**Kick-off memo: hot-swap disk drive for servers**

Server operators need a 2.5-inch SAS hard drive, delivered in its hot-swap carrier, to replace failed 900 GB drives in running arrays. An array rejects a smaller replacement, so 900 GB is the minimum. Plan for 1,000,000 a year at a factory cost of $75 or less, carrier included.

**What it must fit**
- Drive outline and M3 holes: SFF-8201, 15 mm height. Plug: SFF-8482, 6 Gb/s, 12 V and 5 V.
- Server bay: 76.4 mm wide and 16 mm high. From 115 mm ahead of the drive's plug end, the roof lifts to 17.4 mm and serves as the earthing face.
- The bay's right wall has a cut-out 4.5 mm long near the front, for an ejector.
- The server's front cover closes 133 mm ahead of the plug end.
- The backplane has two status lamps behind the left guide. They must be visible from the front.

**Targets**
- Average rotational wait: 3.5 ms or less.
- Power when active: 9 W or less. The bay supplies 0.6 l/s of air at 10 to 40 °C, which may warm by 15 K at most.
- Mass with carrier: 300 g or less.
- Swapped by hand without tools while the server runs. The receptacle takes up to 45 N to seat or free, and lets go after 4 mm. The hand should need no more than 25 N.
- Survives a 200 g shock when switched off, with no damage and no loss of data.
- Works in dusty rooms and at sites up to 3,000 m.

We have clean assembly, machining and electronics lines. Our contract suppliers cover forging, extrusion, casting, sheet metal, plastics, rubber, springs, grinding and finishing, and we buy from the usual makers of drive components.

---

## What the bay and the array decide

The bay leaves (76.4 − 69.85)/2 = 3.3 mm on each side of the drive and 1 mm over its height. Everything the hand touches must fit between the drive's front end, near 100 mm, and the server's cover at 133 mm.

The load cases are a 45 N plug, a 200 g shock at rest, and air pressure. At 3,000 m the outside air is about 31 kPa thinner. On a sealed room of some 5,900 mm² that would push the cover with about 180 N, so the drive must breathe through a filter.

| Question | Chosen | Alternative | Why it loses |
|---|---|---|---|
| Disk speed | 10,000 rpm, 3.0 ms wait | 7,200 rpm | 60/7,200/2 = 4.2 ms |
| | | 15,000 rpm | the motor's 3 W, if all drag, grows by 1.5³ to 10 W |
| Heads at rest | ramp beside the disks | landing zone on the disks | at 200 g a 20 mN head load holds down 10 mg, about what the free beam and slider weigh at the head, so heads could lift and slap back |
| Carrier | two rails and a bezel | tray with a floor | a 0.8 mm steel floor adds 44 g and passes 300 g |
| Ejection | hooked lever | pull tab | 45 N at the hand |
| Arm block | die-cast, then slit | milled from extruded bar | more machining on each of a million, against $75 |

## Three disks in 15 mm

Bought 65 mm glass disks hold 300 GB each, so three are needed. At 0.8 mm thick with 1.4 mm spacers, the stack is 5.2 mm high. The arms between the disks are 0.65 mm thick and clear them by 0.375 mm on each side.

The base's wall follows the disks with a gap of 0.45 to 0.63 mm; the difference is casting draft. At its mouth the wall is 1.6 mm thick along the sides and 1.2 mm at the plug end.

A dished spring clamp holds the stack with an estimated 150 N. The disks and spacers weigh 20 g, so 200 g of shock gives 40 N. Friction at both ends of the stack holds 2 × 0.15 × 150 = 45 N sideways.

## Magnets taller than the board allows

The voice-coil magnets and their steel yokes are 11.1 mm high. Their seat lies 13.3 mm above the drive's cover side, while the board starts at 13.2 mm. The base therefore rises into a deck over the magnets, and the board is cut to go round it.

All components go on the board's inner face, and all but the plug must fit in the 2 mm above the base floor; the chips aren't in the model yet. Two gap pads lead the heat of the controller and the motor driver into the casting.

The coil is 2 mm thick in a 2.8 mm gap. The arm turns 37° between rubber stops and brings the heads in to a radius of 15.2 mm.

## Keeping the heads parked

The ramp's detents hold the heads against small knocks. A twisting shock could still turn the arm, so the same twist swings a balanced latch into its way. The latch catches the arm at 6°; the heads would reach the disks at about 7.7°. The magnets' stray field draws a small steel ball in the latch and opens it again.

## Clean air inside

The cover seats on bosses that are milled in one set-up with the sealing land, 0.8 mm apart in height. A 1.1 mm EPDM bead is thus squeezed by 0.3/1.1 = 27% at the screws. A 1 mm hole with a carbon filter behind it evens the pressure, and a second filter cleans the air the disks drive round.

## Freeing a 45 N plug with one finger

A lever across the front turns on a pin in the right rail, and its short hook enters the bay's cut-out. The finger pulls about 45 mm from the pin and the bay wall is 6.2 mm from it, a ratio of 7.3. As the hook swings back, its effective arm grows to 7.8 mm and the ratio falls to 5.8, so the plug needs 6 to 8 N at the hand.

The hook reaches the cut-out's rear edge 0.9 mm behind the pin and slips past it at 5.8 mm, so it moves the carrier by 4.9 mm. With the side play in the bay and the play at the pin against us, about 4.5 mm remains.

A rocker button holds the lever shut. Its spring has a rate of 79,000 × 0.4⁴/(8 × 3.6³ × 7) = 0.77 N/mm. Compressed by about 5.6 mm at the end of the press, it gives 4.3 N. A torsion spring then throws the lever out.

A bowed leaf on the left rail and five fingers on the front shield earth the carrier in the bay. In the plug, the earth contacts stand 0.5 mm ahead of the signal contacts.

## Materials and processes at a million a year

| Pieces | Material | Process and what it asks |
|---|---|---|
| Base | aluminium A380 | die-cast with draft; seats milled; coated |
| Arm block | aluminium A380 | die-cast solid, bored, faced, slit |
| Cover | stainless 304, 0.8 mm | progressive die; one thickness |
| Clamp, shield, side spring | stainless spring steel 301 | stamped from strip |
| Spacers | stainless 430 | turned from tube, both faces ground |
| Yokes | steel DC01 | blanked, drilled, nickel-plated |
| Yoke posts | stainless 430, magnetic | cold-headed |
| Gasket, header seal | EPDM | press-moulded closed beads |
| Crash stops | FKM | cut from tube |
| Ramp, latch | acetal | moulded |
| Foils; board pad | metallised PET; foam | cut on steel-rule dies |
| Board | FR4, 0.8 mm, six layers | parts on one side only |
| Rails | zinc | die-cast, painted except at earth points |
| Lever | zinc | die-cast, nickel-plated |
| Bezel, button | PC-ABS V0 | moulded |
| Light pipes | PC | moulded, snapped into the left rail |
| Wire springs | spring steels | coiled |

Zinc costs mass, but it fills the rails' 1.2 mm webs and thin lips in one shot.

We buy the spindle motor, disks, heads, pivot cartridge, coil, magnets, flex circuit, plug, filters, gap pads, pins, latch ball and screws.

## Order of assembly

1. Bond the motor into the base. Stack disks and spacers, and screw down the clamp while a spanner holds the hub.
2. Fit the base yoke with its magnet, the latch pin and the ramp.
3. Lower in the finished head stack and swing it onto the ramp.
4. Add the latch, the second yoke with posts and stops, the flex connector and the air filter.
5. Screw on the cover with its gasket and breather filter. Stick on the foils, foam and gap pads, then screw on the board.
6. Build the bezel, button, shield, light pipes, rails and lever into a rigid U.
7. Set the drive in it with four M3 screws. They enter 2.7 to 2.8 mm, and the standard allows 3 mm.

## Check against the brief

| Target | Verdict |
|---|---|
| 900 GB | met: 3 × 300 GB |
| Wait 3.5 ms | met: 3.0 ms |
| SFF-8201 outline and M3 holes | met: 69.85 × 100.2 × 15 mm, holes 14 and 90.6 mm from the plug end |
| SFF-8482 plug, 6 Gb/s | 29 contacts placed to the standard, 12 V and 5 V among them; signals to be tested |
| Bay | met: 75.85 mm wide in 76.4, 15.5 mm high in 16, 17.2 mm over the front fins under 17.4; only the hook and the sprung contacts reach further |
| Front cover at 133 mm | met: 131.8 mm at the button |
| Lamps visible | not shown: two light pipes run to the front, but their match with the lamps' places and their light loss must be worked out |
| Plug freed by 4 mm | met: about 4.5 mm at worst |
| Swap by hand, server running | button and lever need no tool; plugging in live is to be tested |
| Hand force 25 N | to be tested: up to 8 N to seat or free the plug plus an estimated 8 N to snap past the button |
| Power 9 W | to be tested: 8 W estimated |
| Air rise 15 K | missed at 3,000 m and 40 °C; about 12 K at sea level. Air weighs 0.78 kg/m³ up there, and the full 8 W warms it by 8/(0.78 × 1,005 × 0.0006) = 17 K or needs 0.7 l/s. A firmware mode that spaces out the seeks isn't in the design yet. With the coil at about 1 W instead of 2, it would hold the drive to an estimated 7 W: 7/(0.78 × 1,005 × 0.0006) = 14.9 K, too near the limit to rely on. It must save more, from the first start and at a cost in access speed, or the buyer must agree to more air, which is still to be asked |
| Inlet air 10 to 40 °C | to be tested |
| Mass 300 g | met: 273 g calculated, which leaves 27 g for the board's chips |
| 200 g shock | to be tested: the clamp has 45 N against 40 N |
| Dust and 3,000 m | to be tested: sealed, with a filtered vent |
| $75 | not costed: parts, tooling and labour must be priced at 1,000,000 a year; served by the cast arm block, the one-sided board and the carrier without a floor |

Weak spots that stay open:
- The cover has no screw for 66 mm along each side. The gasket's squeeze falls there to an estimated 17%. Its least value over the tolerances must be worked out, and the cover stiffened if that leaks.
- The latch catches the arm only 1.7° before the heads would land. Its magnetic return is very weak: an estimated 2.8 µN·m when shut, against 0.6 of friction. Both need a tolerance sum; the remedies are a hook that catches sooner and a larger ball.
- The clamp's margin against sideways slip is about an eighth and rests on an assumed friction of 0.15. Unless measurements bear that out, the clamp must press harder.
- At 3,000 m and 40 °C the drive warms the air by 17 K, 2 K too much, until its power falls or the airflow grows.

design.py (build123d, millimetres) builds the pieces and their assembly, and ends with product, the parts list, where each made piece names the folder of its shop programs. Its other words: bodies: what moves as one, the first standing still; joins: how the copies of a body hold; joints: a tree, each at 0 in the pose drawn; after: joints that move first; holds_by: the pair that keeps a setting, or hand, or load; stops: copies that meet at the end of a range; springs: their two ends; cables: drawn only; order: each copy with the way it comes from, and how far; show: about six seconds of the product at work; bends: pressed aside as the other moves; part_of: the larger machine; yearly: how many are made in a year; spec: the ratings, loads, sizes and flows of such a product; turn: leaves its place by turning; tools: tool points with their payload. Part 1 of 2:

FILE: design.py
"""2.5-inch SAS hard drive in its hot-swap carrier, board side up, plug toward -y."""
from math import asin, atan2, copysign, cos, degrees, hypot, radians, sin, tan

from build123d import *


def polar(r, angle, about=(0, 0)):
    return (about[0] + r * cos(radians(angle)), about[1] + r * sin(radians(angle)))


def mirrored(half):
    """A closed list of corners from the half that lies at +y."""
    return [*half, *[(x, -y, *r) for x, y, *r in reversed(half)]]


QUADRANTS = ((-1, -1), (1, -1), (1, 1), (-1, 1))

# Metric screws: coarse pitch and clearance hole
PITCH, CLEAR = {1.6: 0.35, 2: 0.4, 2.5: 0.45, 3: 0.5}, {1.6: 1.8, 2: 2.2, 3: 3.2}

# Drive outline and M3 mounting holes, SFF-8201
DRIVE_W, DRIVE_L, DRIVE_H = 69.85, 100.2, 15
SIDE = DRIVE_W / 2
MOUNT_X, MOUNT_YS, MOUNT_Z = 30.86, (14, 90.6), 12
MOUNTS = [(s * MOUNT_X, y) for s in (-1, 1) for y in MOUNT_YS]
SIDE_MOUNTS = [(y, MOUNT_Z) for y in MOUNT_YS]
MOUNT_PAD_D, MOUNT_DEPTH, SIDE_DEPTH = 5.4, 3, 3.6  # the standard lets a screw enter 3 at most

# Base: its levels from the cover up
COVER_Z, RIM_Z, RELIEF_Z, PARTING_Z = 1.4, 2.2, 4.7, 10.1
FLOOR_Z, DOME_Z, TERRACE_Z, BOARD_Z, DECK_Z = 11.2, 12.4, 12.8, 13.2, 14.5
CEILING_Z, ARM_CEILING_Z, MOTOR_SEAT_Z, YOKE_SEAT_Z = 9, 10.1, 11.2, 13.3
OUTER_DRAFT, INNER_DRAFT, RIB_T, CAST_R = 1, 2, 1.3, 0.5
SPINDLE, PIVOT, PORT = (0, 34.5), (-5.3, 72.2), (0, 88)
PORT_D, PORT_RECESS_D, PORT_RECESS, DOME_D, SPINDLE_BOSS_D = 4, 10.2, 0.2, 28, 9.8
SHROUD_R, DUCT_R, DUCT_ANGLE, PIVOT_SEAT_D, MOTOR_SEAT_D = 33.15, 38, 225, 8, 22
DECK = [(-34, 56.5, 0), (-23.5, 56.5, 4), (-12, 63, 1.5), (-12, 76, 4), (-7, 78.8, 4), (5.6, 78, 0.8),
        (5.6, 99.3, 0.8), (-25.3, 99.3, 0.8), (-25.3, 94.5, 0.8), (-34, 94.5, 0)]
TERRACE = [(-26, 54.5, 1), (-7, 54.5, 3), (7, 70, 3), (7, 80, 1), (-26, 80, 1)]
ARM_ROOM = [(-16, 68, 2), (9, 38.5, 2), (15, 38.5, 2), (28.4, 52, 2), (28.4, 63.8, 2), (20, 71, 2),
            (-2, 82, 2), (-16, 82, 2)]
YOKE_ROOM = [(-27.8, 58.2, 1.5), (-23.8, 58.2, 2), (-13.4, 64.2, 1.5), (-13.4, 76.6, 4), (-7.5, 80.1, 4),
             (4.1, 79.6, 1.5), (4.1, 97.6, 1.5), (-23.5, 97.6, 1.5), (-27.8, 86, 2)]
CORNER_R, STEP_Y, RIB_YS, BOARD_BOSS_D, COVER_BOSS_D = 2, 11, (9, 76), 3.6, 4.4
RELIEFS, SPARE_BOSS = [(-40, -30.6, -5, 6.5), (22.1, 40, -5, 6.5, 1)], (25.8, 2.8)
COVER_SCREWS = [(s * 32, y) for s in (-1, 1) for y in (3, 69, 97.2)]
BOARD_SCREWS = [(-30.1, 2.7), (30.1, 2.7), (8.7, 16.5), (-30, 50.2), (10.6, 84.5), (30, 84.5)]
BOARD_PINS, BOARD_PIN_D = [(24.8, 13.4), (25.2, 90.4)], 1.8
COVER_T, COVER_INSET = 0.8, 0.2
COVER_DOME_D, COVER_DOME_H, WELL_D, WELL_H, FOAM_T = 56, 0.4, 4.4, 0.6, 0.5
BEAD_W, BEAD_H, BEAD_DRAFT, SEAL_GAP = 1.1, 1.1, 14, RIM_Z - COVER_Z  # seals of 30 Shore A
VENT = (19, 72)
VENT_D = 1
PIVOT_FOIL_D, PORT_FOIL_D, FOIL_T = 11.6, 8.6, 0.1

# Spindle and disks
DISK_D, DISK_BORE, DISK_T, SPACER_T, DISKS = 65, 20, 0.8, 1.4, 3
DISK_PITCH = DISK_T + SPACER_T
DISK_ZS = [2.7 + i * DISK_PITCH for i in range(DISKS)]
SPACER_D, SLEEVE_D, MOTOR_ROOM_D, HUB_THREAD_Z = 23, 7, 25.4, 6.6
TERMINAL, TERMINAL_D = (SPINDLE[0] - 7.5, SPINDLE[1]), 4
MOTOR_PINS = [polar(1.3, a, TERMINAL) for a in (45, 135, 225, 315)]  # three phases and their star point
CLAMP_D, CLAMP_T, CLAMP_DISH_H, CLAMP_SQUEEZE = 23.5, 0.5, 0.5, 0.15  # it presses with 150 N
CLAMP_RING_D = (DISK_BORE + SPACER_D) / 2
CLAMP_DISH_D, CLAMP_Z = CLAMP_RING_D - 2 * CLAMP_DISH_H, DISK_ZS[0] + CLAMP_SQUEEZE
CLAMP_SEAT_D, CLAMP_SEAT_Z, CLAMP_BORE = 6, CLAMP_Z - CLAMP_DISH_H, 4
SPANNER_D, SPANNER_HOLES = 1.5, [polar(6.5, a) for a in range(0, 360, 90)]

# Actuator
PARK, SWING = -22, 37
STUD_D, SLEEVE_FLANGE_D, SLEEVE_FLANGE_T, SHAFT_Z = 2.5, 8.5, 0.5, COVER_Z + WELL_H
HUB_R, SLOT_ROOT_R, CARTRIDGE_D, ARM_ROOT, ARM_TIP_R, ARM_T = 5, 5.05, 7, 3.6, 2.1, 0.65
SWAGE_X, SWAGE_D, SLIDER_X, TAB_X, BEAM_T, SLIDER_T = 21, 2, 32, 37.3, 0.1, 0.25
ARM_HOLES, TAIL = [(9, 3), (14.5, 2.5)], [(SWAGE_X + 2.7, 1.7), (SWAGE_X - 1.5, 2.5), (8, 3.3), (2, HUB_R + 0.5)]
ARM_Z0, ARM_Z1 = DISK_ZS[0] - (SPACER_T + ARM_T) / 2, DISK_ZS[-1] + DISK_T + (SPACER_T + ARM_T) / 2
SLOT_T = DISK_PITCH - ARM_T
FLYING = (SLOT_T - DISK_T) / 2 - BEAM_T
SLOT_ZS = [ARM_Z0 + ARM_T + i * DISK_PITCH for i in range(DISKS)]
COIL_Z, COIL_T, COIL_R, COIL_W, COIL_HALF, COIL_EDGE = 6.5, 2, 20.7, 3, 25, 1
FORK_L, FORK_EDGE, BARB_L, BARB_H = 21.2, 2.7, 2.2, 0.7
MAGNET_T, MAGNET_R0, MAGNET_R1, MAGNET_HALF = 1.4, 9.8, 18.5, 48  # 0.67 T in the gap, 69 uWb a pole
BASE_YOKE_T, COVER_YOKE_T, YOKE_Z = 3, 2.5, 2.2
BASE_FACE_Z, COVER_FACE_Z = YOKE_SEAT_Z - BASE_YOKE_T, YOKE_Z + COVER_YOKE_T
YOKE_ANGLE = PARK + 180 - SWING / 2
POST_D, POST_END_D, POST_END_L, STOP_D, STOP_ALONG = 3, 2.05, 1.8, 4.6, 15.5
POST_L, POST_SLIP_D, POST_PRESS_D = BASE_FACE_Z - COVER_FACE_Z, 2.15, 2
POST_ANGLE = SWING / 2 + COIL_HALF + degrees(atan2(FORK_EDGE + STOP_D / 2, STOP_ALONG))
POSTS = mirrored([polar(hypot(STOP_ALONG, FORK_EDGE + STOP_D / 2), POST_ANGLE)])
EARS, EAR_HOLE_D = [polar(24.6, a) for a in (30, -33)], 2.4
YOKE_PINS, YOKE_PIN_D = mirrored([polar(12.3, 60)]), 2
YOKE_END = [(*polar(18.5, 74), 2), (*polar(9.9, 74), 2), (*polar(9.7, 22), 4)]
BASE_YOKE, COVER_YOKE = mirrored([(21.6, 6, 6), (15, 16.3, 6), *YOKE_END]), mirrored([(25.9, 8, 4), (21.8, 15.8, 2.5), *YOKE_END])
LATCH_AT, LATCH_SWING, LATCH_HALF, LATCH_PIN_D, LATCH_PIN_L = (24, 1), 6, 0.7, 1, 7
LATCH_Z, LATCH_SEAT_Z = COVER_FACE_Z + 0.2, COIL_Z + COIL_T + 0.1
LATCH_HOOK = [(-LATCH_HALF, 0), (-0.9, -6, 4), (-2.5, -10), (-3.8, -9), (-4.1, -10.3, 0.4), (-1.6, -11.7, 0.8), (LATCH_HALF, -6.5, 3), (LATCH_HALF, 0)]
WEIGHT_AT, WEIGHT_D, WEIGHT_T, LATCH_COLLAR = (2, 6.4), 3.6, 2.5, 0.2
BALL_AT, BALL_D, BALL_Z, BALL_EYE_D = (-3.8, 3.5), 1, LATCH_Z + 0.1, 2.4  # beside the magnet's rim, between the cover yoke and the coil
RAMP_ANGLE, RAMP_SCREW, RAMP_SEAT_Z, RAMP_SEAT_D = -26.25, (41, -1.3), 6.5, 3.8
RAMP_WALL, RAMP_PEG_D, RAMP_PEG_Z = (TAB_X + 0.3, TAB_X + 1.6), 1.25, 10.2
RAMP_PEG = (sum(RAMP_WALL) / 2, 3.6)
RAMP = [(-2.8, -0.15), (-1.2, 0.25), (2, 0.25), (2.4, 0.15), (3.4, 0.15), (4.6, -0.15)]  # a tab's way and lift: slope, flat, detent, way in
HEADER, HEADER_L, HEADER_W, FLANGE_L, FLANGE_W, FLANGE_T = (20.3, 84.5), 9, 4.4, 15.4, 16, 1.2
HEADER_SCREWS = [(HEADER[0], HEADER[1] + s * 5.8) for s in (-1, 1)]
HEADER_PLAY, SEAL_PLAY, FILTER_L, FILTER_T = 0.8, 1, CEILING_Z - COVER_Z, 1.5
ON_PIVOT = Pos(*PIVOT)
ON_ARM, ON_YOKE, ON_RAMP = (ON_PIVOT * Rot(Z=a) for a in (PARK, YOKE_ANGLE, RAMP_ANGLE))
ON_LATCH = ON_YOKE * Pos(*LATCH_AT)
*YOKE_SCREWS, LATCH_PIN_AT = (tuple((ON_YOKE * Pos(*p)).position)[:2] for p in (*EARS, LATCH_AT))
RAMP_SCREW_AT, RAMP_PEG_AT = (tuple((ON_RAMP * Pos(*p)).position)[:2] for p in (RAMP_SCREW, RAMP_PEG))

# SAS plug, SFF-8482, placed as in SFF-8223
PLUG_X, PLUG_W, PLUG_L, PLUG_BACK, PLUG_NOTCH_W, PLUG_NOTCH_Z = 4.8, 46.4, 7.6, 4.9, 47, 9.2
PLUG_EARS, EAR_W, GUIDE_W = (-16.7, 26), (2.9, 2.4), 41.2
PLUG_PEGS, PLUG_PEG_D = [(PLUG_X + s * 20.3, 8.6) for s in (-1, 1)], 1.6
HOLD_DOWNS, HOLD_DOWN_SLOT = [(PLUG_X + s * 22.7, 4.1) for s in (-1, 1)], (0.6, 2.2)
TONGUE_W, TONGUE_T, TONGUE_Z, KEY_W, CONTACT_T = 33.39, 1.23, 10.9, 4.9, 0.2
SIGNAL_XS = [PLUG_X - 15.875 + 1.27 * i for i in range(7)]
POWER_XS = [PLUG_X + 15.875 - 1.27 * i for i in reversed(range(15))]
KEY_X = (SIGNAL_XS[-1] + POWER_XS[0]) / 2
PORT_XS = [KEY_X + 0.8 * i for i in range(-3, 4)]
FIRST_TO_MAKE = [SIGNAL_XS[i] for i in (0, 3, 6)] + [POWER_XS[i] for i in (2, 3, 4, 5, 6, 9, 11, 12)]
CONTACTS = [(x, 0.5 if x in FIRST_TO_MAKE else 1) for x in SIGNAL_XS + POWER_XS]
PORT_CONTACTS = [(x, 1 if i % 3 else 0.5) for i, x in enumerate(PORT_XS)]  # its three earths make first
CONTACT_L, PORT_CONTACT_L = 8.6, 10.5

# Board
BOARD_T, BOARD_EDGE, SPINDLE_HOLE_D = 0.8, 33.1, 10.6
BOARD = [(-BOARD_EDGE, 0.2, 1), (-16.9, 0.2, 0.5), (-16.9, 5.2, 0.5), (26.2, 5.2, 0.5), (26.2, 0.2, 0.5),
         (BOARD_EDGE, 0.2, 1), (BOARD_EDGE, 10.7, 0.5), (27.5, 10.7, 3), (27.5, 17.3, 3), (BOARD_EDGE, 17.3, 0.5),
         (BOARD_EDGE, 87.3, 0.5), (27.5, 87.3, 1), (27.5, 94.5, 1), (12.6, 94.5, 1), (7.5, 89.4, 1), (7.5, 77, 1),
         (-4, 66.2, 1), (-4.5, 59.5, 3), (-10, 56, 3), (-BOARD_EDGE, 56, 0.5), (-BOARD_EDGE, 17.3, 0.5),
         (-27.5, 17.3, 3), (-27.5, 10.7, 3), (-BOARD_EDGE, 10.7, 0.5)]
BOARD_HOLES = [(*SPINDLE, SPINDLE_HOLE_D), (-28, 45.7, 2.4), (30.3, 20.4, 2.4), *[(*p, PLUG_PEG_D) for p in PLUG_PEGS],
               *[(*p, CLEAR[1.6]) for p in BOARD_SCREWS], *[(*p, BOARD_PIN_D + 0.3) for p in BOARD_PINS]]
FOAM = [(-27, 19.5, 1), (-27, 52.5, 1), (-3, 52.5, 1), (12, 73, 1), (32, 73, 1), (32, 19.5, 1), (19, 19.5, 1),
        (19, 16, 1), (12, 16, 1), (12, 19.5, 1)]
FOAM_HOLE_D = DOME_D + 0.6
HOT_CHIPS, GAP_PAD_W, GAP_PAD_T = [(21, 53), (-21, 34.5)], 8, 0.7  # the controller and the motor driver
FOAM_WINDOWS = [[(x + a * (GAP_PAD_W + 1) / 2, y + b * (GAP_PAD_W + 1) / 2, 1) for a, b in QUADRANTS] for x, y in HOT_CHIPS]

# Carrier rails
RAIL_T, RAIL_H, RAIL_WEB, RAIL_TIP, NOSE_H, NOSE_Y = 3, 15.2, 1.2, -1, 15.5, 112
RAIL_OUT, SEAT_X = SIDE + RAIL_T, SIDE + RAIL_WEB
SHIELD_Y, FACE_Y, FRONT_Y = 117, 126.5, 131.5
SPARE_YS, COUNTERBORE_D, LEDGE_X, DRAFT = (28.8, 105.4), 5.2, 17, 0.6
PIPE_ZS, PIPE_T, PIPE_H, PIPE_X, PIPE_PLAY, GROOVE_END = (2.65, 7.35), 1.7, 2.7, -32.5, 0.1, 106.5
LIP_Y, LIP_T, LIP_GRIP, PIPE_RELIEF_Y, PIPE_KEY_Y, PIPE_KEY_L = (37.7, 42.4), 0.7, 0.35, (25, 55), (110, 111.5), 1.2
WINDOW, TIP_SLOT, PIPE_SLOTS = (114.2, 124.1, 2.8, 12.8), (3.1, 8.3, 10.3, 11.9), [(*LIP_Y, 8.3, 10.3), (*LIP_Y, 0.9, 2.3)]
LABEL_YS, LABEL_L, LABEL_Z, FACETS = (9.1, 86.2), 11.8, (1.8, 5.9), [(0.2, 10.6), (17.2, 25.6), (32, 62)]
LEAF_BED, RAIL_CHANNEL, RAIL_GAPS = (63.5, NOSE_Y, MOUNT_Z - 2.3, MOUNT_Z + 2.3), (80, 3, 12.2), [(85.3, 94.7), (102.7, NOSE_Y)]
FIN_X = (31.4, 32.8)
BEZEL_SCREWS, BEZEL_EAR_T, BEZEL_EAR_R = [(-32.3, 11.3), (25.5, 3.4)], 1.5, 2.3
LEAF_T, LEAF_W, SHEET_R = 0.1, 4.4, 1.2
LEAF = [(68.5, 0), (70.5, 0), (79, 3), (86.5, 0), (111.5, 0)]  # its free foot slides on the rail
STAKE_Y, STAKE_D, STAKE_HEAD_D, STAKE_HEAD_T = 109.5, 1.6, 2.6, 0.3
LEAF_HOLES = [(MOUNT_YS[1], CLEAR[3]), (STAKE_Y, STAKE_D + 0.1), (SPARE_YS[1], CLEAR[3])]

# EMI shield
SHIELD_T, SHIELD_HALF, WING_X, WING_Z, FINGER_PITCH = 0.2, 27.4, 34.4, (1.9, 13.9), 9.9
SHIELD = [(6, 0), (0, 0), (0, 15.7), (6.5, 17.55), (10.8, 15.6)]
FINGER_XS = [FINGER_PITCH * i for i in range(-2, 3)]
FINGER_WINDOW, FINGER_SLIT, FINGER_NOTCH = (5, 2.4, 4.7), (0.6, 4), (3, 8)
HEX_AF, HEX_COLUMN, VENT_Z = 3.9, 4, (2.1, 14.1)
HEX_PITCH = HEX_COLUMN / cos(radians(30))
VENT_SLOTS = [(-7.9, 9, 13.6), (-7.9, 3, 7.6), *[(x, z, z + 1.2) for x in (-9.7, -16) for z in (9.9, 12.4)]]
DIMPLE, DIMPLE_D, DIMPLE_H = (-12.85, 11.8), 3, 0.23

# Bezel, lever and button
BEZEL_Y, BEZEL_Z, CHANNEL_Z, MID_Z = SHIELD_Y + SHIELD_T, (0.4, 15.2), (2.6, 13), 7.8
BEZEL_END, PLATE_Z, BEZEL_BOSS_D, BEZEL_BOSS_L = 27.8, (1.4, 14.2), 4.2, 5.5
BOSS_WAY = (BEZEL_SCREWS[1][0] - BEZEL_EAR_R, BEZEL_SCREWS[1][0] + BEZEL_EAR_R, CHANNEL_Z[0] - 0.2, BEZEL_SCREWS[1][1] + BEZEL_EAR_R)
HINGE, HINGE_PIN_D, KNUCKLE_X, KNUCKLE_H, KNUCKLE_GAP, LEVER_H, VENT_H = (32, 124), 2, 24, 10, 4, 12, 8.6
HOOK_L, HOOK_R, HOOK_LEAD = 7.2, 1.3, 18  # it leans forward when shut, and pries the plug out by 4.9 in a cut-out of 4.5
HINGE_SLIP_D = HINGE_PIN_D + 0.1
LEVER_OPEN = HOOK_LEAD + round(degrees(asin((HINGE[1] - SHIELD_Y - HOOK_R) / HOOK_L)))
LEVER_PLATE, CATCH_Y, CATCH_LAP, CATCH_PLAY, CATCH_SLOPE = 129.5, 129, 1.2, 0.25, 20
CHAMBER_X, CHAMBER_Y, PARTITION_T = (-30.4, -12.9), BEZEL_Y + 1.5, 1.6
ROCKER, ROCKER_R, ROCKER_PIN_Z, BUTTON_TURN, BUTTON_TAIL = (-15.5, 123.5), 2.2, 1.1, 18, (1.2, 4.3)
BUTTON_X, BUTTON_Y, BUTTON_T, BUTTON_H = -27.8, FRONT_Y + 0.3, 2, 10
TOE_X, CATCH_X = ROCKER[0] - CATCH_LAP / 2, ROCKER[0] + CATCH_LAP / 2  # in line with the rocker's pin, so that the lever can't pull it open
WIRE_D, COIL_MEAN_R, SPRING_TURNS, SPRING_PITCH, LEG_ANGLE = 0.5, 1.7, 6, 0.55, 30
SPRING_H = (SPRING_TURNS + (180 - 2 * LEG_ANGLE) / 360) * SPRING_PITCH
FIXED_LEG = (HINGE[1] - BEZEL_Y - WIRE_D / 2 - COIL_MEAN_R * cos(radians(LEG_ANGLE))) / sin(radians(LEG_ANGLE))
LEVER_LEG = (LEVER_PLATE - HINGE[1] - WIRE_D / 2 - COIL_MEAN_R * cos(radians(LEG_ANGLE))) / sin(radians(LEG_ANGLE))
FIXED_ROOT, LEVER_ROOT = polar(COIL_MEAN_R, LEG_ANGLE - 90), polar(COIL_MEAN_R, 90 - LEG_ANGLE)
FIXED_TIP = (*polar(FIXED_LEG, 180 + LEG_ANGLE, FIXED_ROOT), -SPRING_H / 2)
LEVER_TIP = (*polar(LEVER_LEG, 180 - LEG_ANGLE, LEVER_ROOT), SPRING_H / 2)
PUSH_D, PUSH_WIRE, PUSH_FREE, PUSH_X, PUSH_PEG_D, PUSH_PEG_L = 4, 0.4, 14, -23.5, 2.8, 1.8
PUSH_L = BUTTON_Y - BUTTON_T - CHAMBER_Y

CUT = Mode.SUBTRACT
PLANES = {"z": (Plane.XY, 1), "x": (Plane.YZ, 1), "y": (Plane.XZ, -1)}


def pad(sketch, start, end, draft=0, along="z", radius=0, mode=Mode.ADD):
    """Extrudes a sketch from one level to another along an axis, narrowing by the draft angle; radius rounds the far end."""
    plane, sign = PLANES[along]
    solids = []
    for face in sketch.faces():
        solid = Solid.extrude(face, (0, 0, abs(end - start)))
        if draft:
            solid = solid.draft(solid.faces().sort_by(Axis.Z)[1:-1], Plane.XY, draft)
        if radius:
            solid = solid.fillet(radius, solid.faces().sort_by(Axis.Z)[-1].edges())
        solid = solid if sign * (end - start) > 0 else solid.mirror(Plane.XY)
        solids.append(solid.moved(plane.offset(sign * start).location))
    add(solids, mode=mode)


def pocket(sketch, start, end, draft=0, along="z", radius=0):
    pad(sketch, start, end, draft, along, radius, CUT)


def outline(corners):
    """A sketch from corners (u, v) or (u, v, radius)."""
    face = Face(Wire.make_polygon([c[:2] for c in corners]))
    face = face if face.normal_at().Z > 0 else Face(Wire.make_polygon([c[:2] for c in reversed(corners)]))
    for u, v, radius in (c for c in corners if c[2:] and c[2]):
        face = face.fillet_2d(radius, [face.vertices().sort_by_distance((u, v, 0))[0]])
    return face

def rect(u0, u1, v0, v1, radius=0):
    return outline([(u0, v0, radius), (u1, v0, radius), (u1, v1, radius), (u0, v1, radius)])


def rounds(diameter, *centres):
    with BuildSketch() as sketch, Locations(*centres or [(0, 0)]):
        Circle(diameter / 2)
    return sketch.sketch

def sector(r0, r1, a0, a1, about=(0, 0)):
    with BuildSketch() as sketch:
        with BuildLine():
            for r in (r0, r1):
                CenterArc(about, r, a0, a1 - a0)
            for a in (a0, a1):
                Line(polar(r0, a, about), polar(r1, a, about))
        make_face()
    return sketch.sketch


def strip(middle, thickness):
    """The section of a bent strip from the corners of its middle line."""
    with BuildSketch() as sketch:
        with BuildLine():
            FilletPolyline(*middle, radius=SHEET_R + thickness / 2)
        trace(line_width=thickness)
    return sketch.sketch


def chamber():
    # The sealed room of the drive, as its mouth lies in the rim
    with BuildSketch() as sketch:
        add(rounds(2 * SHROUD_R, SPINDLE))
        add(rect(-SHROUD_R, SHROUD_R, 49.5, DRIVE_L - 1.5))
        add(sector(30, DUCT_R, DUCT_ANGLE - 12, DUCT_ANGLE + 12, SPINDLE))
        add(rounds(6.4, *COVER_SCREWS[1::3]), mode=CUT)
        add([rect(28.6, 36, 87.3, 102), rect(-36, -28.6, 87.3, 102)], mode=CUT)
        fillet([v for v in sketch.vertices() if abs(v.Y - SPINDLE[1]) > 1], 1.2)
    return sketch.sketch


def make_base_casting(stock=0):
    """The base without its holes; stock stands on the faces that are milled."""
    with BuildPart() as base:
        body = rect(-SIDE, SIDE, 0, DRIVE_L, CORNER_R)
        pad(body, PARTING_Z, RIM_Z, OUTER_DRAFT)
        pad(body & rect(-DRIVE_W, DRIVE_W, STEP_Y, 2 * DRIVE_L), PARTING_Z, FLOOR_Z, OUTER_DRAFT)
        pad(rounds(DOME_D, SPINDLE), FLOOR_Z, DOME_Z, 10)
        pad(rounds(SPINDLE_BOSS_D, SPINDLE), DOME_Z, BOARD_Z + BOARD_T, 2)
        pad(outline(TERRACE), FLOOR_Z, TERRACE_Z, 5)
        pad(outline(DECK), FLOOR_Z, DECK_Z, 3, radius=CAST_R)
        pocket(rounds(PORT_RECESS_D, PORT), DECK_Z, DECK_Z - PORT_RECESS)
        pad(rect(HEADER[0] - 7, HEADER[0] + 7, HEADER[1] - 8.5, HEADER[1] + 8.5, 1.5), FLOOR_Z, TERRACE_Z, 5)
        pad(rect(4, SIDE - 2, DRIVE_L - 1.7, DRIVE_L - 0.2), FLOOR_Z, BOARD_Z, 2)
        for s in (-1, 1):
            pad(rect(s * (SIDE - RIB_T), s * SIDE, CORNER_R, DRIVE_L - CORNER_R), PARTING_Z, BOARD_Z + BOARD_T, OUTER_DRAFT)
            pad(rect(s * (SIDE - RIB_T), s * SIDE, *RIB_YS), PARTING_Z, DRIVE_H + stock, OUTER_DRAFT)
            for y in MOUNT_YS:
                r, nose = MOUNT_PAD_D / 2, s * (MOUNT_X - MOUNT_PAD_D / 2)
                lug = [(s * SIDE, y - r), (s * SIDE, y + r), (nose, y + r, r - 0.2), (nose, y - r, r - 0.2)]
                pad(outline(lug), PARTING_Z, DRIVE_H + stock, OUTER_DRAFT)
        pad(rounds(BOARD_BOSS_D, *BOARD_SCREWS), PARTING_Z, BOARD_Z, 2)
        pad(rounds(BOARD_PIN_D + 0.2, *BOARD_PINS), FLOOR_Z, DECK_Z, 3)
        notch = PLUG_X - PLUG_NOTCH_W / 2, PLUG_X + PLUG_NOTCH_W / 2
        pocket(rect(*notch, -1, PLUG_L + 0.5), PARTING_Z, PLUG_NOTCH_Z)
        for relief in RELIEFS:
            pocket(rect(*relief), RIM_Z, RELIEF_Z, INNER_DRAFT)
        pad(rounds(COVER_BOSS_D, SPARE_BOSS), RELIEF_Z, RIM_Z, 2)
        pad(rounds(COVER_BOSS_D, *COVER_SCREWS[::3]), RELIEF_Z, COVER_Z - stock, 3)
        pad(rounds(COVER_BOSS_D - 0.4, *COVER_SCREWS[1::3], *COVER_SCREWS[2::3]), RIM_Z, COVER_Z - stock, 3)

        # The inside
        pocket(chamber(), RIM_Z, CEILING_Z, INNER_DRAFT, radius=CAST_R)
        pad(rect(notch[0] - 1.2, notch[1] + 1.2, 0.5, PLUG_L + 1.7), PLUG_NOTCH_Z, PLUG_NOTCH_Z - 1, 10)
        pocket(rounds(6, polar(38.2, 313, SPINDLE)), RIM_Z, CEILING_Z - 1.5, 3, radius=CAST_R)
        pocket(outline(ARM_ROOM), CEILING_Z, ARM_CEILING_Z, 5, radius=CAST_R)
        pocket(rounds(MOTOR_ROOM_D, SPINDLE), CEILING_Z, MOTOR_SEAT_Z, 5, radius=CAST_R)
        pocket(outline(YOKE_ROOM), CEILING_Z, YOKE_SEAT_Z, 3, radius=CAST_R)
        pocket(outline(header_window(HEADER_PLAY)), CEILING_Z, TERRACE_Z, 3)
        pad(sector(SHROUD_R - 0.2, SHROUD_R + 1.4, DUCT_ANGLE - 6, DUCT_ANGLE + 6, SPINDLE), CEILING_Z, COVER_Z + 0.2, 1.5)
        x, y = RAMP_SCREW_AT
        pad(rect(x - 2.1, SHROUD_R + 1, y - 4.5, y + 2.1, 2) - rounds(2 * SHROUD_R, SPINDLE), ARM_CEILING_Z, RAMP_SEAT_Z + 0.3, 2)
        pad(rounds(RAMP_SEAT_D, RAMP_SCREW_AT), RAMP_SEAT_Z + 0.3, RAMP_SEAT_Z - stock)
        for x, y in YOKE_SCREWS:
            to_wall = rect(x - 2.3, x + 2.3, y - 2.3, DRIVE_L - 0.5, 2) if y > 90 else rect(0.5 - SIDE, x + 2.3, y - 2.3, y + 2.3, 2)
            pad(to_wall, YOKE_SEAT_Z, COVER_FACE_Z, 1.5)
        pad(ON_YOKE * rounds(YOKE_PIN_D + 0.05, *YOKE_PINS), YOKE_SEAT_Z, YOKE_SEAT_Z - 1.5, 3)
        pad(ON_LATCH * rect(-2, 6, -7, 8.5, 1), YOKE_SEAT_Z, LATCH_SEAT_Z, 2)
        swung = (Rot(Z=-LATCH_SWING) * Pos(*WEIGHT_AT)).position.X + WEIGHT_D / 2
        for stop in (rect(LATCH_HALF, 3, -5.5, -3), rect(swung, 6.4, 2, 8.5)):
            pad(ON_LATCH * stop, LATCH_SEAT_Z, COIL_Z, 1)
        if stock:
            pad(offset(chamber(), BEAD_W, mode=Mode.PRIVATE) - chamber(), RIM_Z, RIM_Z - stock)
            pad(rounds(PIVOT_SEAT_D, PIVOT), ARM_CEILING_Z, ARM_CEILING_Z - stock)
            pad(rounds(MOTOR_SEAT_D, SPINDLE), MOTOR_SEAT_Z, MOTOR_SEAT_Z - stock)
    return base.part


def header_window(play):
    x, y = HEADER
    return [(x + a * (HEADER_L + play) / 2, y + b * (HEADER_W + play) / 2, 1) for a, b in QUADRANTS]


# Tapped holes of the base: thread, level of the face, level of the thread's end, places
BOARD_SIDE_TAPS = [(3, DRIVE_H, DRIVE_H - MOUNT_DEPTH, MOUNTS), (1.6, BOARD_Z, BOARD_Z - 2.75, BOARD_SCREWS)]
COVER_SIDE_TAPS = [(2, COVER_Z, COVER_Z + 4.1, COVER_SCREWS), (2, COVER_FACE_Z, COVER_FACE_Z + 4, YOKE_SCREWS),
                   (1.6, RAMP_SEAT_Z, RAMP_SEAT_Z + 2.6, [RAMP_SCREW_AT]), (1.6, CEILING_Z, CEILING_Z + 2.55, HEADER_SCREWS)]
PIN_HOLES = [(RAMP_PEG_D, CEILING_Z, RAMP_PEG_Z, RAMP_PEG_AT), (LATCH_PIN_D, LATCH_SEAT_Z, LATCH_Z + LATCH_PIN_L, LATCH_PIN_AT)]


def make_base():
    with BuildPart() as base:
        add(make_base_casting())
        for d, places in ((SLEEVE_D, SPINDLE), (TERMINAL_D, TERMINAL), (PORT_D, PORT), (STUD_D, PIVOT)):
            pocket(rounds(d, places), CEILING_Z, DRIVE_H)
        for d, face, end, place in PIN_HOLES:
            pocket(rounds(d, place), face, end)
        for d, face, end, places in BOARD_SIDE_TAPS + COVER_SIDE_TAPS:
            pocket(rounds(d, *places), face, end)
            pocket(rounds(d - PITCH[d], *places), face, end + (1.5 if end > face else -1.5) * PITCH[d])
        for s in (-1, 1):
            pocket(rounds(3, *SIDE_MOUNTS), s * SIDE, s * (SIDE - SIDE_DEPTH), along="x")
            pocket(rounds(3 - PITCH[3], *SIDE_MOUNTS), s * SIDE, s * (SIDE - SIDE_DEPTH - 1.5 * PITCH[3]), along="x")
    return base.part


COVER = [(s * (SIDE - COVER_INSET), y, 2.5) for s, y in
         ((-1, COVER_INSET), (1, COVER_INSET), (1, DRIVE_L - COVER_INSET), (-1, DRIVE_L - COVER_INSET))]
COVER_HOLES = [(*VENT, VENT_D), *[(*p, CLEAR[2]) for p in (*COVER_SCREWS, PIVOT)]]


def emboss(centre, d, h, back, face):
    """Raises a round field out of the face of a sheet that lies between the levels back and face."""
    rise = copysign(h, face - back)
    pad(rounds(d + 2 * h, centre), face, face + rise, 45)
    pocket(rounds(d + 2 * h, centre), back, back + rise, 45)


def make_cover():
    with BuildPart() as cover:
        pad(outline(COVER), 0, -COVER_T)
        emboss(SPINDLE, COVER_DOME_D, COVER_DOME_H, 0, -COVER_T)
        emboss(PIVOT, WELL_D, WELL_H, -COVER_T, 0)  # sinks the pivot's screw under a foil
        for x, y, d in COVER_HOLES:
            pocket(rounds(d, (x, y)), WELL_H, -COVER_T)
    return cover.part


def bead(room):
    """A seal round a room; it narrows to a crest, so that little force squeezes it."""
    with BuildSketch() as foot:
        add(offset(room, BEAD_W + 0.05, mode=Mode.PRIVATE))
        add(offset(room, 0.05, mode=Mode.PRIVATE), mode=CUT)
    with BuildPart() as seal:
        pad(foot.sketch, 0, BEAD_H, BEAD_DRAFT)
    return seal.part


def make_gasket():
    return bead(chamber())


def make_disc(d, t, bore=0):
    """Foils, disks, spacers and sleeves."""
    with BuildPart() as disc:
        pad(rounds(d), 0, t)
        if bore:
            pocket(rounds(bore), 0, t)
    return disc.part


def make_pivot_foil():
    return make_disc(PIVOT_FOIL_D, FOIL_T)


def make_port_foil():
    return make_disc(PORT_FOIL_D, FOIL_T)


def make_spacer():
    return make_disc(SPACER_D, SPACER_T, DISK_BORE)


def make_crash_stop():
    return make_disc(STOP_D, POST_L - 0.2, POST_D)


def make_clamp():
    """A dished spring: the screw draws its middle onto the hub, and the dish's rounded lip presses over the middle of the spacers.
    A spanner holds the hub through its four holes, which then take the balance weights."""
    with BuildPart() as clamp:
        pad(rounds(CLAMP_D), 0, -CLAMP_T)
        emboss((0, 0), CLAMP_DISH_D, CLAMP_DISH_H, 0, -CLAMP_T)
        fillet(clamp.faces().sort_by(Axis.Z)[-1].inner_wires()[0].edges(), CLAMP_T)
        for holes in (rounds(CLAMP_BORE), rounds(SPANNER_D + 0.1, *SPANNER_HOLES)):
            pocket(holes, 0, -CLAMP_T - CLAMP_DISH_H)
    return clamp.part


def make_stator():
    """The fixed part of the fluid-bearing motor, with its four sprung pins."""
    with BuildPart() as stator:
        pad(rounds(SLEEVE_D - 0.04, SPINDLE), MOTOR_SEAT_Z, DRIVE_H - 0.3)
        chamfer(stator.edges().sort_by(Axis.Z)[-1], 0.2)
        pad(rounds(21, SPINDLE), MOTOR_SEAT_Z, MOTOR_SEAT_Z - 1.2)
        pad(rounds(16, SPINDLE), MOTOR_SEAT_Z, 7)
        pad(rounds(TERMINAL_D - 0.2, TERMINAL), MOTOR_SEAT_Z, DOME_Z)
        pad(rounds(0.7, *MOTOR_PINS), DOME_Z, BOARD_Z)
    return stator.part


def make_hub():
    with BuildPart() as hub:
        pad(rounds(DISK_BORE - 0.04), DISK_ZS[0], DISK_ZS[-1] + DISK_T)
        pad(rounds(SPACER_D + 1), DISK_ZS[-1] + DISK_T, MOTOR_SEAT_Z - 1.5)
        pad(rounds(CLAMP_SEAT_D), CLAMP_SEAT_Z, DISK_ZS[0])
        pad(rounds(CLAMP_BORE - 0.04), CLAMP_SEAT_Z, CLAMP_SEAT_Z - CLAMP_T + 0.1)  # centres the clamp
        pocket(rounds(SPANNER_D, *SPANNER_HOLES), DISK_ZS[0], DISK_ZS[0] + 2)
        pocket(rounds(16.1), 6.95, MOTOR_SEAT_Z)
        pocket(rounds(2), 0, HUB_THREAD_Z)
    return hub.part


def make_pivot_shaft():
    with BuildPart() as shaft:
        pad(rounds(4.5), SHAFT_Z, ARM_CEILING_Z)
        pad(rounds(6), ARM_Z1 + SLEEVE_FLANGE_T + 0.05, ARM_CEILING_Z)
        pad(rounds(STUD_D), ARM_CEILING_Z, TERRACE_Z - 0.1)
        pocket(outline([polar(0.75, a) for a in range(0, 360, 60)]), TERRACE_Z, TERRACE_Z - 1.6)  # for a 1.3 hex key, through the base
        pocket(rounds(2), SHAFT_Z, SHAFT_Z + 4.5)
    return shaft.part


def make_pivot_sleeve():
    """The arm block seats on its flange, which sets the height of the heads."""
    with BuildPart() as sleeve:
        pad(rounds(CARTRIDGE_D - 0.03), SHAFT_Z + 0.3, ARM_Z1)
        pad(rounds(SLEEVE_FLANGE_D), ARM_Z1, ARM_Z1 + SLEEVE_FLANGE_T)
        pocket(rounds(4.56), SHAFT_Z, ARM_CEILING_Z)
    return sleeve.part


def coil_outline(grow=0):
    """The voice coil's outer edge; it lies behind the pivot, toward -x."""
    flank = [polar(COIL_EDGE + grow, 90 - COIL_HALF, polar(r, 180 - COIL_HALF)) for r in (0, 25)]
    with BuildSketch() as sketch:
        add(outline(mirrored(flank)) & rect(-30, grow - 6, -20, 20) & rounds(2 * (COIL_R + grow)))
        fillet(sketch.vertices(), 1.5)
    return sketch.sketch


def make_arm_casting(stock=0):
    mid = COIL_Z + COIL_T / 2
    leg = [polar(e, 90 - COIL_HALF, polar(r, 180 - COIL_HALF))
           for e, r in ((FORK_EDGE, 0), (FORK_EDGE, FORK_L - BARB_L), (FORK_EDGE + BARB_H, FORK_L), (COIL_EDGE, FORK_L))]
    with BuildSketch() as plan:
        Circle(HUB_R)
        add(outline(mirrored([(0, ARM_ROOT), (SWAGE_X + ARM_TIP_R, ARM_TIP_R, 1.5)])))
    with BuildPart() as arm:
        pad(outline(mirrored(leg)) - coil_outline(0.05) - rect(-30, -15, -8, 8), COIL_Z, COIL_Z + COIL_T)
        for z in (ARM_Z0, ARM_Z1):
            pad(plan.sketch, mid, z, OUTER_DRAFT)
            pocket(rounds(CARTRIDGE_D - 0.8), z, mid, 3)
        if stock:  # on the seat of the cartridge's flange
            pad(rounds(SLEEVE_FLANGE_D + 0.5) - rounds(CARTRIDGE_D - 0.8), ARM_Z1, ARM_Z1 + stock)
    return arm.part


def make_arm():
    """The comb of four arms, whose holes balance it against the coil in its fork."""
    with BuildPart() as arm:
        add(make_arm_casting())
        for z in SLOT_ZS:
            pocket(rect(0, 30, -6, 6) - rounds(2 * SLOT_ROOT_R), z, z + SLOT_T)
        for x, d in [(0, CARTRIDGE_D), (SWAGE_X, SWAGE_D), *ARM_HOLES]:
            pocket(rounds(d, (x, 0)), ARM_Z0, ARM_Z1)
    return arm.part


def make_coil():
    with BuildPart() as coil:
        pad(coil_outline(), 0, COIL_T)
        pocket(coil_outline(-COIL_W + 0.4), 0, COIL_T)
    return coil.part


def make_head():
    """Baseplate with its swage boss, load beam, lift tab and slider; the disk lies toward +z."""
    with BuildPart() as head:
        pad(outline(mirrored([(SWAGE_X - 1.8, 1.8), (SWAGE_X + 3, 1.8), (SLIDER_X + 1.5, 0.5), (SLIDER_X + 2, 0.25), (TAB_X, 0.25)])), 0, BEAM_T)
        pad(rounds(SWAGE_D + 0.02, (SWAGE_X, 0)), 0, -0.3)
        pocket(rounds(SWAGE_D - 0.4, (SWAGE_X, 0)), BEAM_T, -0.3)
        pocket(rect(SWAGE_X + 2.3, SWAGE_X + 3.5, -0.9, 0.9), 0, BEAM_T)
        pad(rect(SLIDER_X - 0.6, SLIDER_X + 0.6, -0.35, 0.35), BEAM_T, BEAM_T + SLIDER_T)
    return head.part


def make_base_yoke():
    """It is bonded to the base on two cast pins, before the head stack goes in."""
    with BuildPart() as yoke:
        pad(outline(BASE_YOKE), 0, BASE_YOKE_T)
        pocket(rounds(POST_SLIP_D, *POSTS, *YOKE_PINS), 0, BASE_YOKE_T)
    return yoke.part


def make_cover_yoke():
    with BuildPart() as yoke:
        pad(outline(COVER_YOKE), 0, COVER_YOKE_T)
        pocket(rounds(POST_PRESS_D, *POSTS), 0, COVER_YOKE_T)
        pocket(rounds(EAR_HOLE_D, *EARS), 0, COVER_YOKE_T)
    return yoke.part


def make_magnet():
    with BuildPart() as magnet:
        pad(sector(MAGNET_R0, MAGNET_R1, -MAGNET_HALF, MAGNET_HALF), 0, MAGNET_T)
    return magnet.part


def make_post():
    with BuildPart() as post:
        pad(rounds(POST_END_D), -POST_END_L, POST_L + POST_END_L)
        chamfer(post.edges().filter_by(GeomType.CIRCLE), 0.2)
        pad(rounds(POST_D), 0, POST_L)
    return post.part


def latch_arm(u, v):
    return outline([(LATCH_HALF, 0), (u + LATCH_HALF, v), (u - LATCH_HALF, v), (-LATCH_HALF, 0)])

def make_latch():
    """Balanced on a thin pin, with its mass at the ends; only its hub touches the seat. A shock turns it as it turns the arm: its hook is
    in the barb's way after 2 degrees, and the barb arrives after 6. The magnets' stray field draws the ball in its finger and opens it again."""
    top = COIL_Z + COIL_T
    face = top - LATCH_COLLAR
    with BuildPart() as latch:
        for arm in (outline(LATCH_HOOK), latch_arm(*WEIGHT_AT)):
            pad(arm, face, COIL_Z)
        pad(rounds(WEIGHT_D, WEIGHT_AT), face, face - WEIGHT_T)
        pad(latch_arm(*BALL_AT) + rounds(BALL_EYE_D, BALL_AT), BALL_Z, BALL_Z + BALL_D)
        pad(rounds(2.6), top, LATCH_Z)
        pocket(rounds(LATCH_PIN_D + 0.1), 0, top)
        pocket(rounds(BALL_D - 0.08, BALL_AT), 0, top)
    return latch.part


def make_ramp():
    """One wedge at each disk's edge lifts its two heads by their tabs, and lowers them only over the disk."""
    u, v = RAMP_SCREW
    with BuildPart() as ramp:
        pad(rect(RAMP[0][0], RAMP[-1][0], DISK_ZS[0] - 0.6, DISK_ZS[-1] + DISK_T + 0.6), *RAMP_WALL, along="x")
        pad(rounds(RAMP_PEG_D - 0.05, RAMP_PEG), DISK_ZS[-1], RAMP_PEG_Z - 0.1)  # keeps it from turning about its screw
        for z in DISK_ZS:
            wedge = mirrored([(way, DISK_T / 2 + FLYING + lift) for way, lift in RAMP])
            pad(Pos(0, z + DISK_T / 2) * outline(wedge), RAMP_WALL[0], TAB_X - 1.1, along="x")
        pad(outline([(TAB_X + 1, 2), (u, v + 1.8), (u + 1.8, v + 1.8, 1.5), (u + 1.8, v - 1.8, 1.5), (TAB_X + 1, v - 1.8)]),
            RAMP_SEAT_Z, RAMP_SEAT_Z - 1)
        pocket(rounds(CLEAR[1.6], RAMP_SCREW), RAMP_SEAT_Z, RAMP_SEAT_Z - 1)
        pocket(ON_RAMP.inverse() * rounds(DISK_D + 0.6, SPINDLE), 0, CEILING_Z)
    return ramp.part


def make_header_seal():
    return bead(outline(header_window(SEAL_PLAY)))


def make_header():
    """The fixed end of the flex circuit: a flange on two feet that set the seal's squeeze, the loop's post and the sprung contacts' block."""
    top, (x, y) = CEILING_Z - SEAL_GAP, HEADER
    with BuildPart() as header:
        pad(Pos(x, y) * rect(-FLANGE_L / 2, FLANGE_L / 2, -FLANGE_W / 2, FLANGE_W / 2, 2), top, top - FLANGE_T)
        pad(rounds(3.4, *HEADER_SCREWS), top, CEILING_Z)
        pad(outline(header_window(0)), top, BOARD_Z)
        pad(rect(x - 7.5, x - 6, y - 5, y + 3), top, 3.5)
        pocket(rounds(CLEAR[1.6], *HEADER_SCREWS), CEILING_Z, top - FLANGE_T)
    return header.part


def make_block(length, width, height):
    """Filters, gap pads and the preamplifier."""
    with BuildPart() as block:
        pad(rect(-length / 2, length / 2, -width / 2, width / 2, min(length, width) / 5), 0, height)
    return block.part


def make_board():
    with BuildPart() as board:
        pad(outline(BOARD), 0, BOARD_T)
        for x, y, d in BOARD_HOLES:
            pocket(rounds(d, (x, y)), 0, BOARD_T)
        with BuildSketch() as slots, Locations(*HOLD_DOWNS):
            SlotOverall(*HOLD_DOWN_SLOT[::-1], rotation=90)
        pocket(slots.sketch, 0, BOARD_T)
    return board.part


def make_foam():
    with BuildPart() as foam:
        pad(outline(FOAM), 0, FOAM_T)
        for window in (rounds(FOAM_HOLE_D, SPINDLE), *map(outline, FOAM_WINDOWS)):
            pocket(window, 0, FOAM_T)
    return foam.part


def make_contact(width, length, z):
    """A gold blade in the plug's tongue, with its solder tail up to the board."""
    with BuildPart() as contact:
        pad(outline([(0, z), (length - 1, z), (length - 1, BOARD_Z - CONTACT_T), (length, BOARD_Z - CONTACT_T), (length, BOARD_Z),
                     (length - 1 - CONTACT_T, BOARD_Z), (length - 1 - CONTACT_T, z + CONTACT_T), (0, z + CONTACT_T)]),
            -width / 2, width / 2, along="x")
    return contact.part


def make_hold_down():
    """A tinned blade in the plug's end, soldered through a slot in the board."""
    with BuildPart() as blade:
        pad(outline(mirrored([(0, 1.5), (2, 1.5), (2, 0.9), (3, 0.9)])), -0.15, 0.15)
    return Rot(Y=-90) * blade.part


def make_plug(contacts):
    top, mouth = BOARD_Z + BOARD_T, (PLUG_EARS[0] + EAR_W[0], PLUG_EARS[1] - EAR_W[1])
    with BuildPart() as plug:
        pad(rect(PLUG_X - PLUG_W / 2, PLUG_X + PLUG_W / 2, 0.3, PLUG_L), TONGUE_Z - 0.4, BOARD_Z)
        pad(rect(*PLUG_EARS, 0.3, PLUG_BACK + 0.2), PARTING_Z, top)
        pocket(rect(*mouth, 0, PLUG_BACK - 0.4), PLUG_NOTCH_Z, top)
        pocket(rect(PLUG_X - GUIDE_W / 2, PLUG_X + GUIDE_W / 2, 0, PLUG_BACK - 0.4), TONGUE_Z, BOARD_Z + 0.1)
        pad(rect(PLUG_X - TONGUE_W / 2, PLUG_X + TONGUE_W / 2, 0.3, PLUG_BACK), TONGUE_Z, TONGUE_Z + TONGUE_T)
        pad(rect(KEY_X - KEY_W / 2, KEY_X + KEY_W / 2, 0.3, PLUG_BACK), TONGUE_Z, BOARD_Z + 0.15)
        for x, y in PLUG_PEGS:
            pad(rect(x - 1.5, x + 1.5, PLUG_BACK + 1, y + 1.3, 0.5), TONGUE_Z - 0.4, BOARD_Z)
        pad(rounds(PLUG_PEG_D - 0.1, *PLUG_PEGS), BOARD_Z, top - 0.3)
        add(contacts, mode=CUT)
    return plug.part


def make_screw(d, length, head_d, head_h, cross=False):
    """A wafer-head screw with a six-lobe or cross recess."""
    with BuildPart() as screw:
        pad(rounds(head_d), 0, head_h)
        fillet(screw.edges().sort_by(Axis.Z)[-1], head_h / 2)
        pad(rounds(d), 0, -length)
        with BuildSketch() as recess, PolarLocations(0, 2 if cross else 3, angular_range=180):
            SlotOverall(0.8 * d, 0.2 * d)
        pocket(recess.sketch, head_h, head_h - 0.4 * d)
    return screw.part


def rail_blank(s):
    """What both rails share: the bar, its nose, the ledge behind the shield and the screw seats."""
    with BuildPart() as rail:
        pad(rect(RAIL_TIP, SHIELD_Y, 0, RAIL_H), s * SIDE, s * RAIL_OUT, along="x")
        pad(rect(NOSE_Y, SHIELD_Y, 0, NOSE_H), s * SIDE, s * RAIL_OUT, along="x")
        chamfer([edge for edge in rail.faces().sort_by(Axis.Y)[0].edges() if abs(edge.center().X) > SIDE + 1], 0.6)
        for x, y, z0, z1 in ((SIDE, 0, 13.5, NOSE_H), (LEDGE_X, 0.2, 14.3, NOSE_H - 0.2)):
            with BuildSketch(Plane.YZ.offset(s * x)):
                add(rect(SHIELD_Y - 1.9 + y, SHIELD_Y - y, z0, z1))
        loft(ruled=True)
        pocket(rounds(CLEAR[3], *SIDE_MOUNTS), s * SIDE, s * RAIL_OUT, along="x")
        pocket(rounds(COUNTERBORE_D, *SIDE_MOUNTS), s * RAIL_OUT, s * SEAT_X, along="x")
        pocket(rect(*TIP_SLOT), s * SIDE, s * RAIL_OUT, along="x")
        for y0, y1 in RAIL_GAPS:
            pocket(rect(y0, y1, MOUNT_Z, RAIL_H), s * RAIL_OUT, s * SEAT_X, along="x")
    return rail.part


def make_left_casting():
    spares, floor = [(y, MOUNT_Z) for y in SPARE_YS], -SIDE - PIPE_T - PIPE_PLAY
    x, z = BEZEL_SCREWS[0]
    with BuildPart() as rail:
        add(rail_blank(-1))
        pad(outline([(SHIELD_Y, 0), (FACE_Y - 3, 0), (FACE_Y, 1), (FACE_Y, NOSE_H, 0.5), (SHIELD_Y, NOSE_H)]), -SIDE, -RAIL_OUT, along="x")
        pad(rect(SHIELD_Y - BEZEL_EAR_T, SHIELD_Y, z - BEZEL_EAR_R, 14), -SIDE, x + BEZEL_EAR_R, DRAFT, "x")
        pocket(rounds(CLEAR[2], (x, z)), SHIELD_Y - 2, SHIELD_Y, along="y")

        # Each pipe bows aside into a relief to pass its lip, and its key lies in a pocket
        for z, s in zip(PIPE_ZS, (-1, 1)):
            wall, lip = s * (PIPE_H / 2 + PIPE_PLAY), s * (PIPE_H / 2 - LIP_GRIP)
            pocket(rect(RAIL_TIP, GROOVE_END, z - wall, z + wall), -SIDE, floor, along="x")
            pocket(rect(*PIPE_RELIEF_Y, z, z - wall - s * LIP_GRIP), -SIDE, floor, along="x")
            pocket(rect(PIPE_KEY_Y[0] - PIPE_PLAY, PIPE_KEY_Y[1] + PIPE_PLAY, z - wall, z + wall), -SIDE, -SIDE - PIPE_KEY_L - 0.2, along="x")
            pad(outline([(-SIDE, z + wall), (-SIDE - 0.5, z + lip), (-SIDE - LIP_T, z + lip), (-SIDE - LIP_T, z + wall)]), *LIP_Y, along="y")
        for slot in PIPE_SLOTS:
            pocket(rect(*slot), -RAIL_OUT, -SIDE - LIP_T, along="x")

        pocket(rect(*LEAF_BED), -RAIL_OUT, -SEAT_X, along="x")
        pad(rounds(STAKE_D, (STAKE_Y, MOUNT_Z)), -SEAT_X, -SEAT_X - LEAF_T - STAKE_HEAD_T * (STAKE_HEAD_D / STAKE_D) ** 2, along="x")
        pocket(rounds(COUNTERBORE_D, *spares), -RAIL_OUT, -SEAT_X, along="x")
        pocket(rounds(CLEAR[3], *spares), -RAIL_OUT, -SIDE, along="x")
        pocket(rect(*WINDOW), -RAIL_OUT, -SEAT_X, along="x")
        pocket(rect(BEZEL_Y, *WINDOW[1:]), -RAIL_OUT, -SIDE, along="x")
        for y in LABEL_YS:
            pocket(rect(y, y + LABEL_L, *LABEL_Z, 0.5), -RAIL_OUT, 0.2 - RAIL_OUT, along="x")
        for y0, y1 in FACETS:
            pocket(outline([(-RAIL_OUT, 11), (0.25 - RAIL_OUT, 14.2), (-RAIL_OUT, 14.2)]), y0, y1, along="y")
    return rail.part


def make_left_rail():
    """Its peg is peened over the side spring."""
    head, leaf = rounds(STAKE_HEAD_D, (STAKE_Y, MOUNT_Z)), -SEAT_X - LEAF_T
    with BuildPart() as rail:
        add(make_left_casting())
        pocket(head, leaf, -RAIL_OUT, along="x")
        pad(head, leaf, leaf - STAKE_HEAD_T, along="x")
    return rail.part


def make_right_casting():
    with BuildPart() as rail:
        add(rail_blank(1))
        pocket(rect(RAIL_TIP, *RAIL_CHANNEL), RAIL_OUT, SEAT_X, along="x")  # it stops short of the hinge's load
        for z0, z1 in ((0, PLATE_Z[0]), (PLATE_Z[1], NOSE_H)):  # the hinge's cheeks
            pad(rect(SHIELD_Y, FACE_Y, z0, z1), SIDE, RAIL_OUT, along="x")
            pad(rect(SHIELD_Y - 1, FACE_Y, z0, z1), SIDE, BEZEL_END + 0.2, DRAFT, "x")
        x, z = BEZEL_SCREWS[1]
        taper = (SIDE - x) * tan(radians(DRAFT))  # the ear has its thickness at the screw
        pad(rect(SHIELD_Y - BEZEL_EAR_T - taper, SHIELD_Y + taper, z - BEZEL_EAR_R - 0.2, z + BEZEL_EAR_R), SIDE, x - BEZEL_EAR_R, DRAFT, "x")
        with BuildPart(mode=Mode.PRIVATE) as gusset:
            pad(rect(NOSE_Y - 2, SHIELD_Y, 0, PLATE_Z[0]), SIDE, BEZEL_END + 1, DRAFT, "x")
            pocket(outline([(SIDE, NOSE_Y - 2), (BEZEL_END, SHIELD_Y - 0.5), (BEZEL_END, NOSE_Y - 2)]), 0, PLATE_Z[0])
        add(gusset.part)
        pad(outline([(116.5, NOSE_H - 0.2), (121, NOSE_H - 0.2), (120, 17.2, 0.4), (118.3, 17.2, 0.4)]), *FIN_X, along="x")
    return rail.part


def make_right_rail():
    with BuildPart() as rail:
        add(make_right_casting())
        pocket(rounds(HINGE_PIN_D, HINGE), 0, NOSE_H)
        pocket(rounds(CLEAR[2], BEZEL_SCREWS[1]), SHIELD_Y - 2, BEZEL_Y, along="y")
    return rail.part
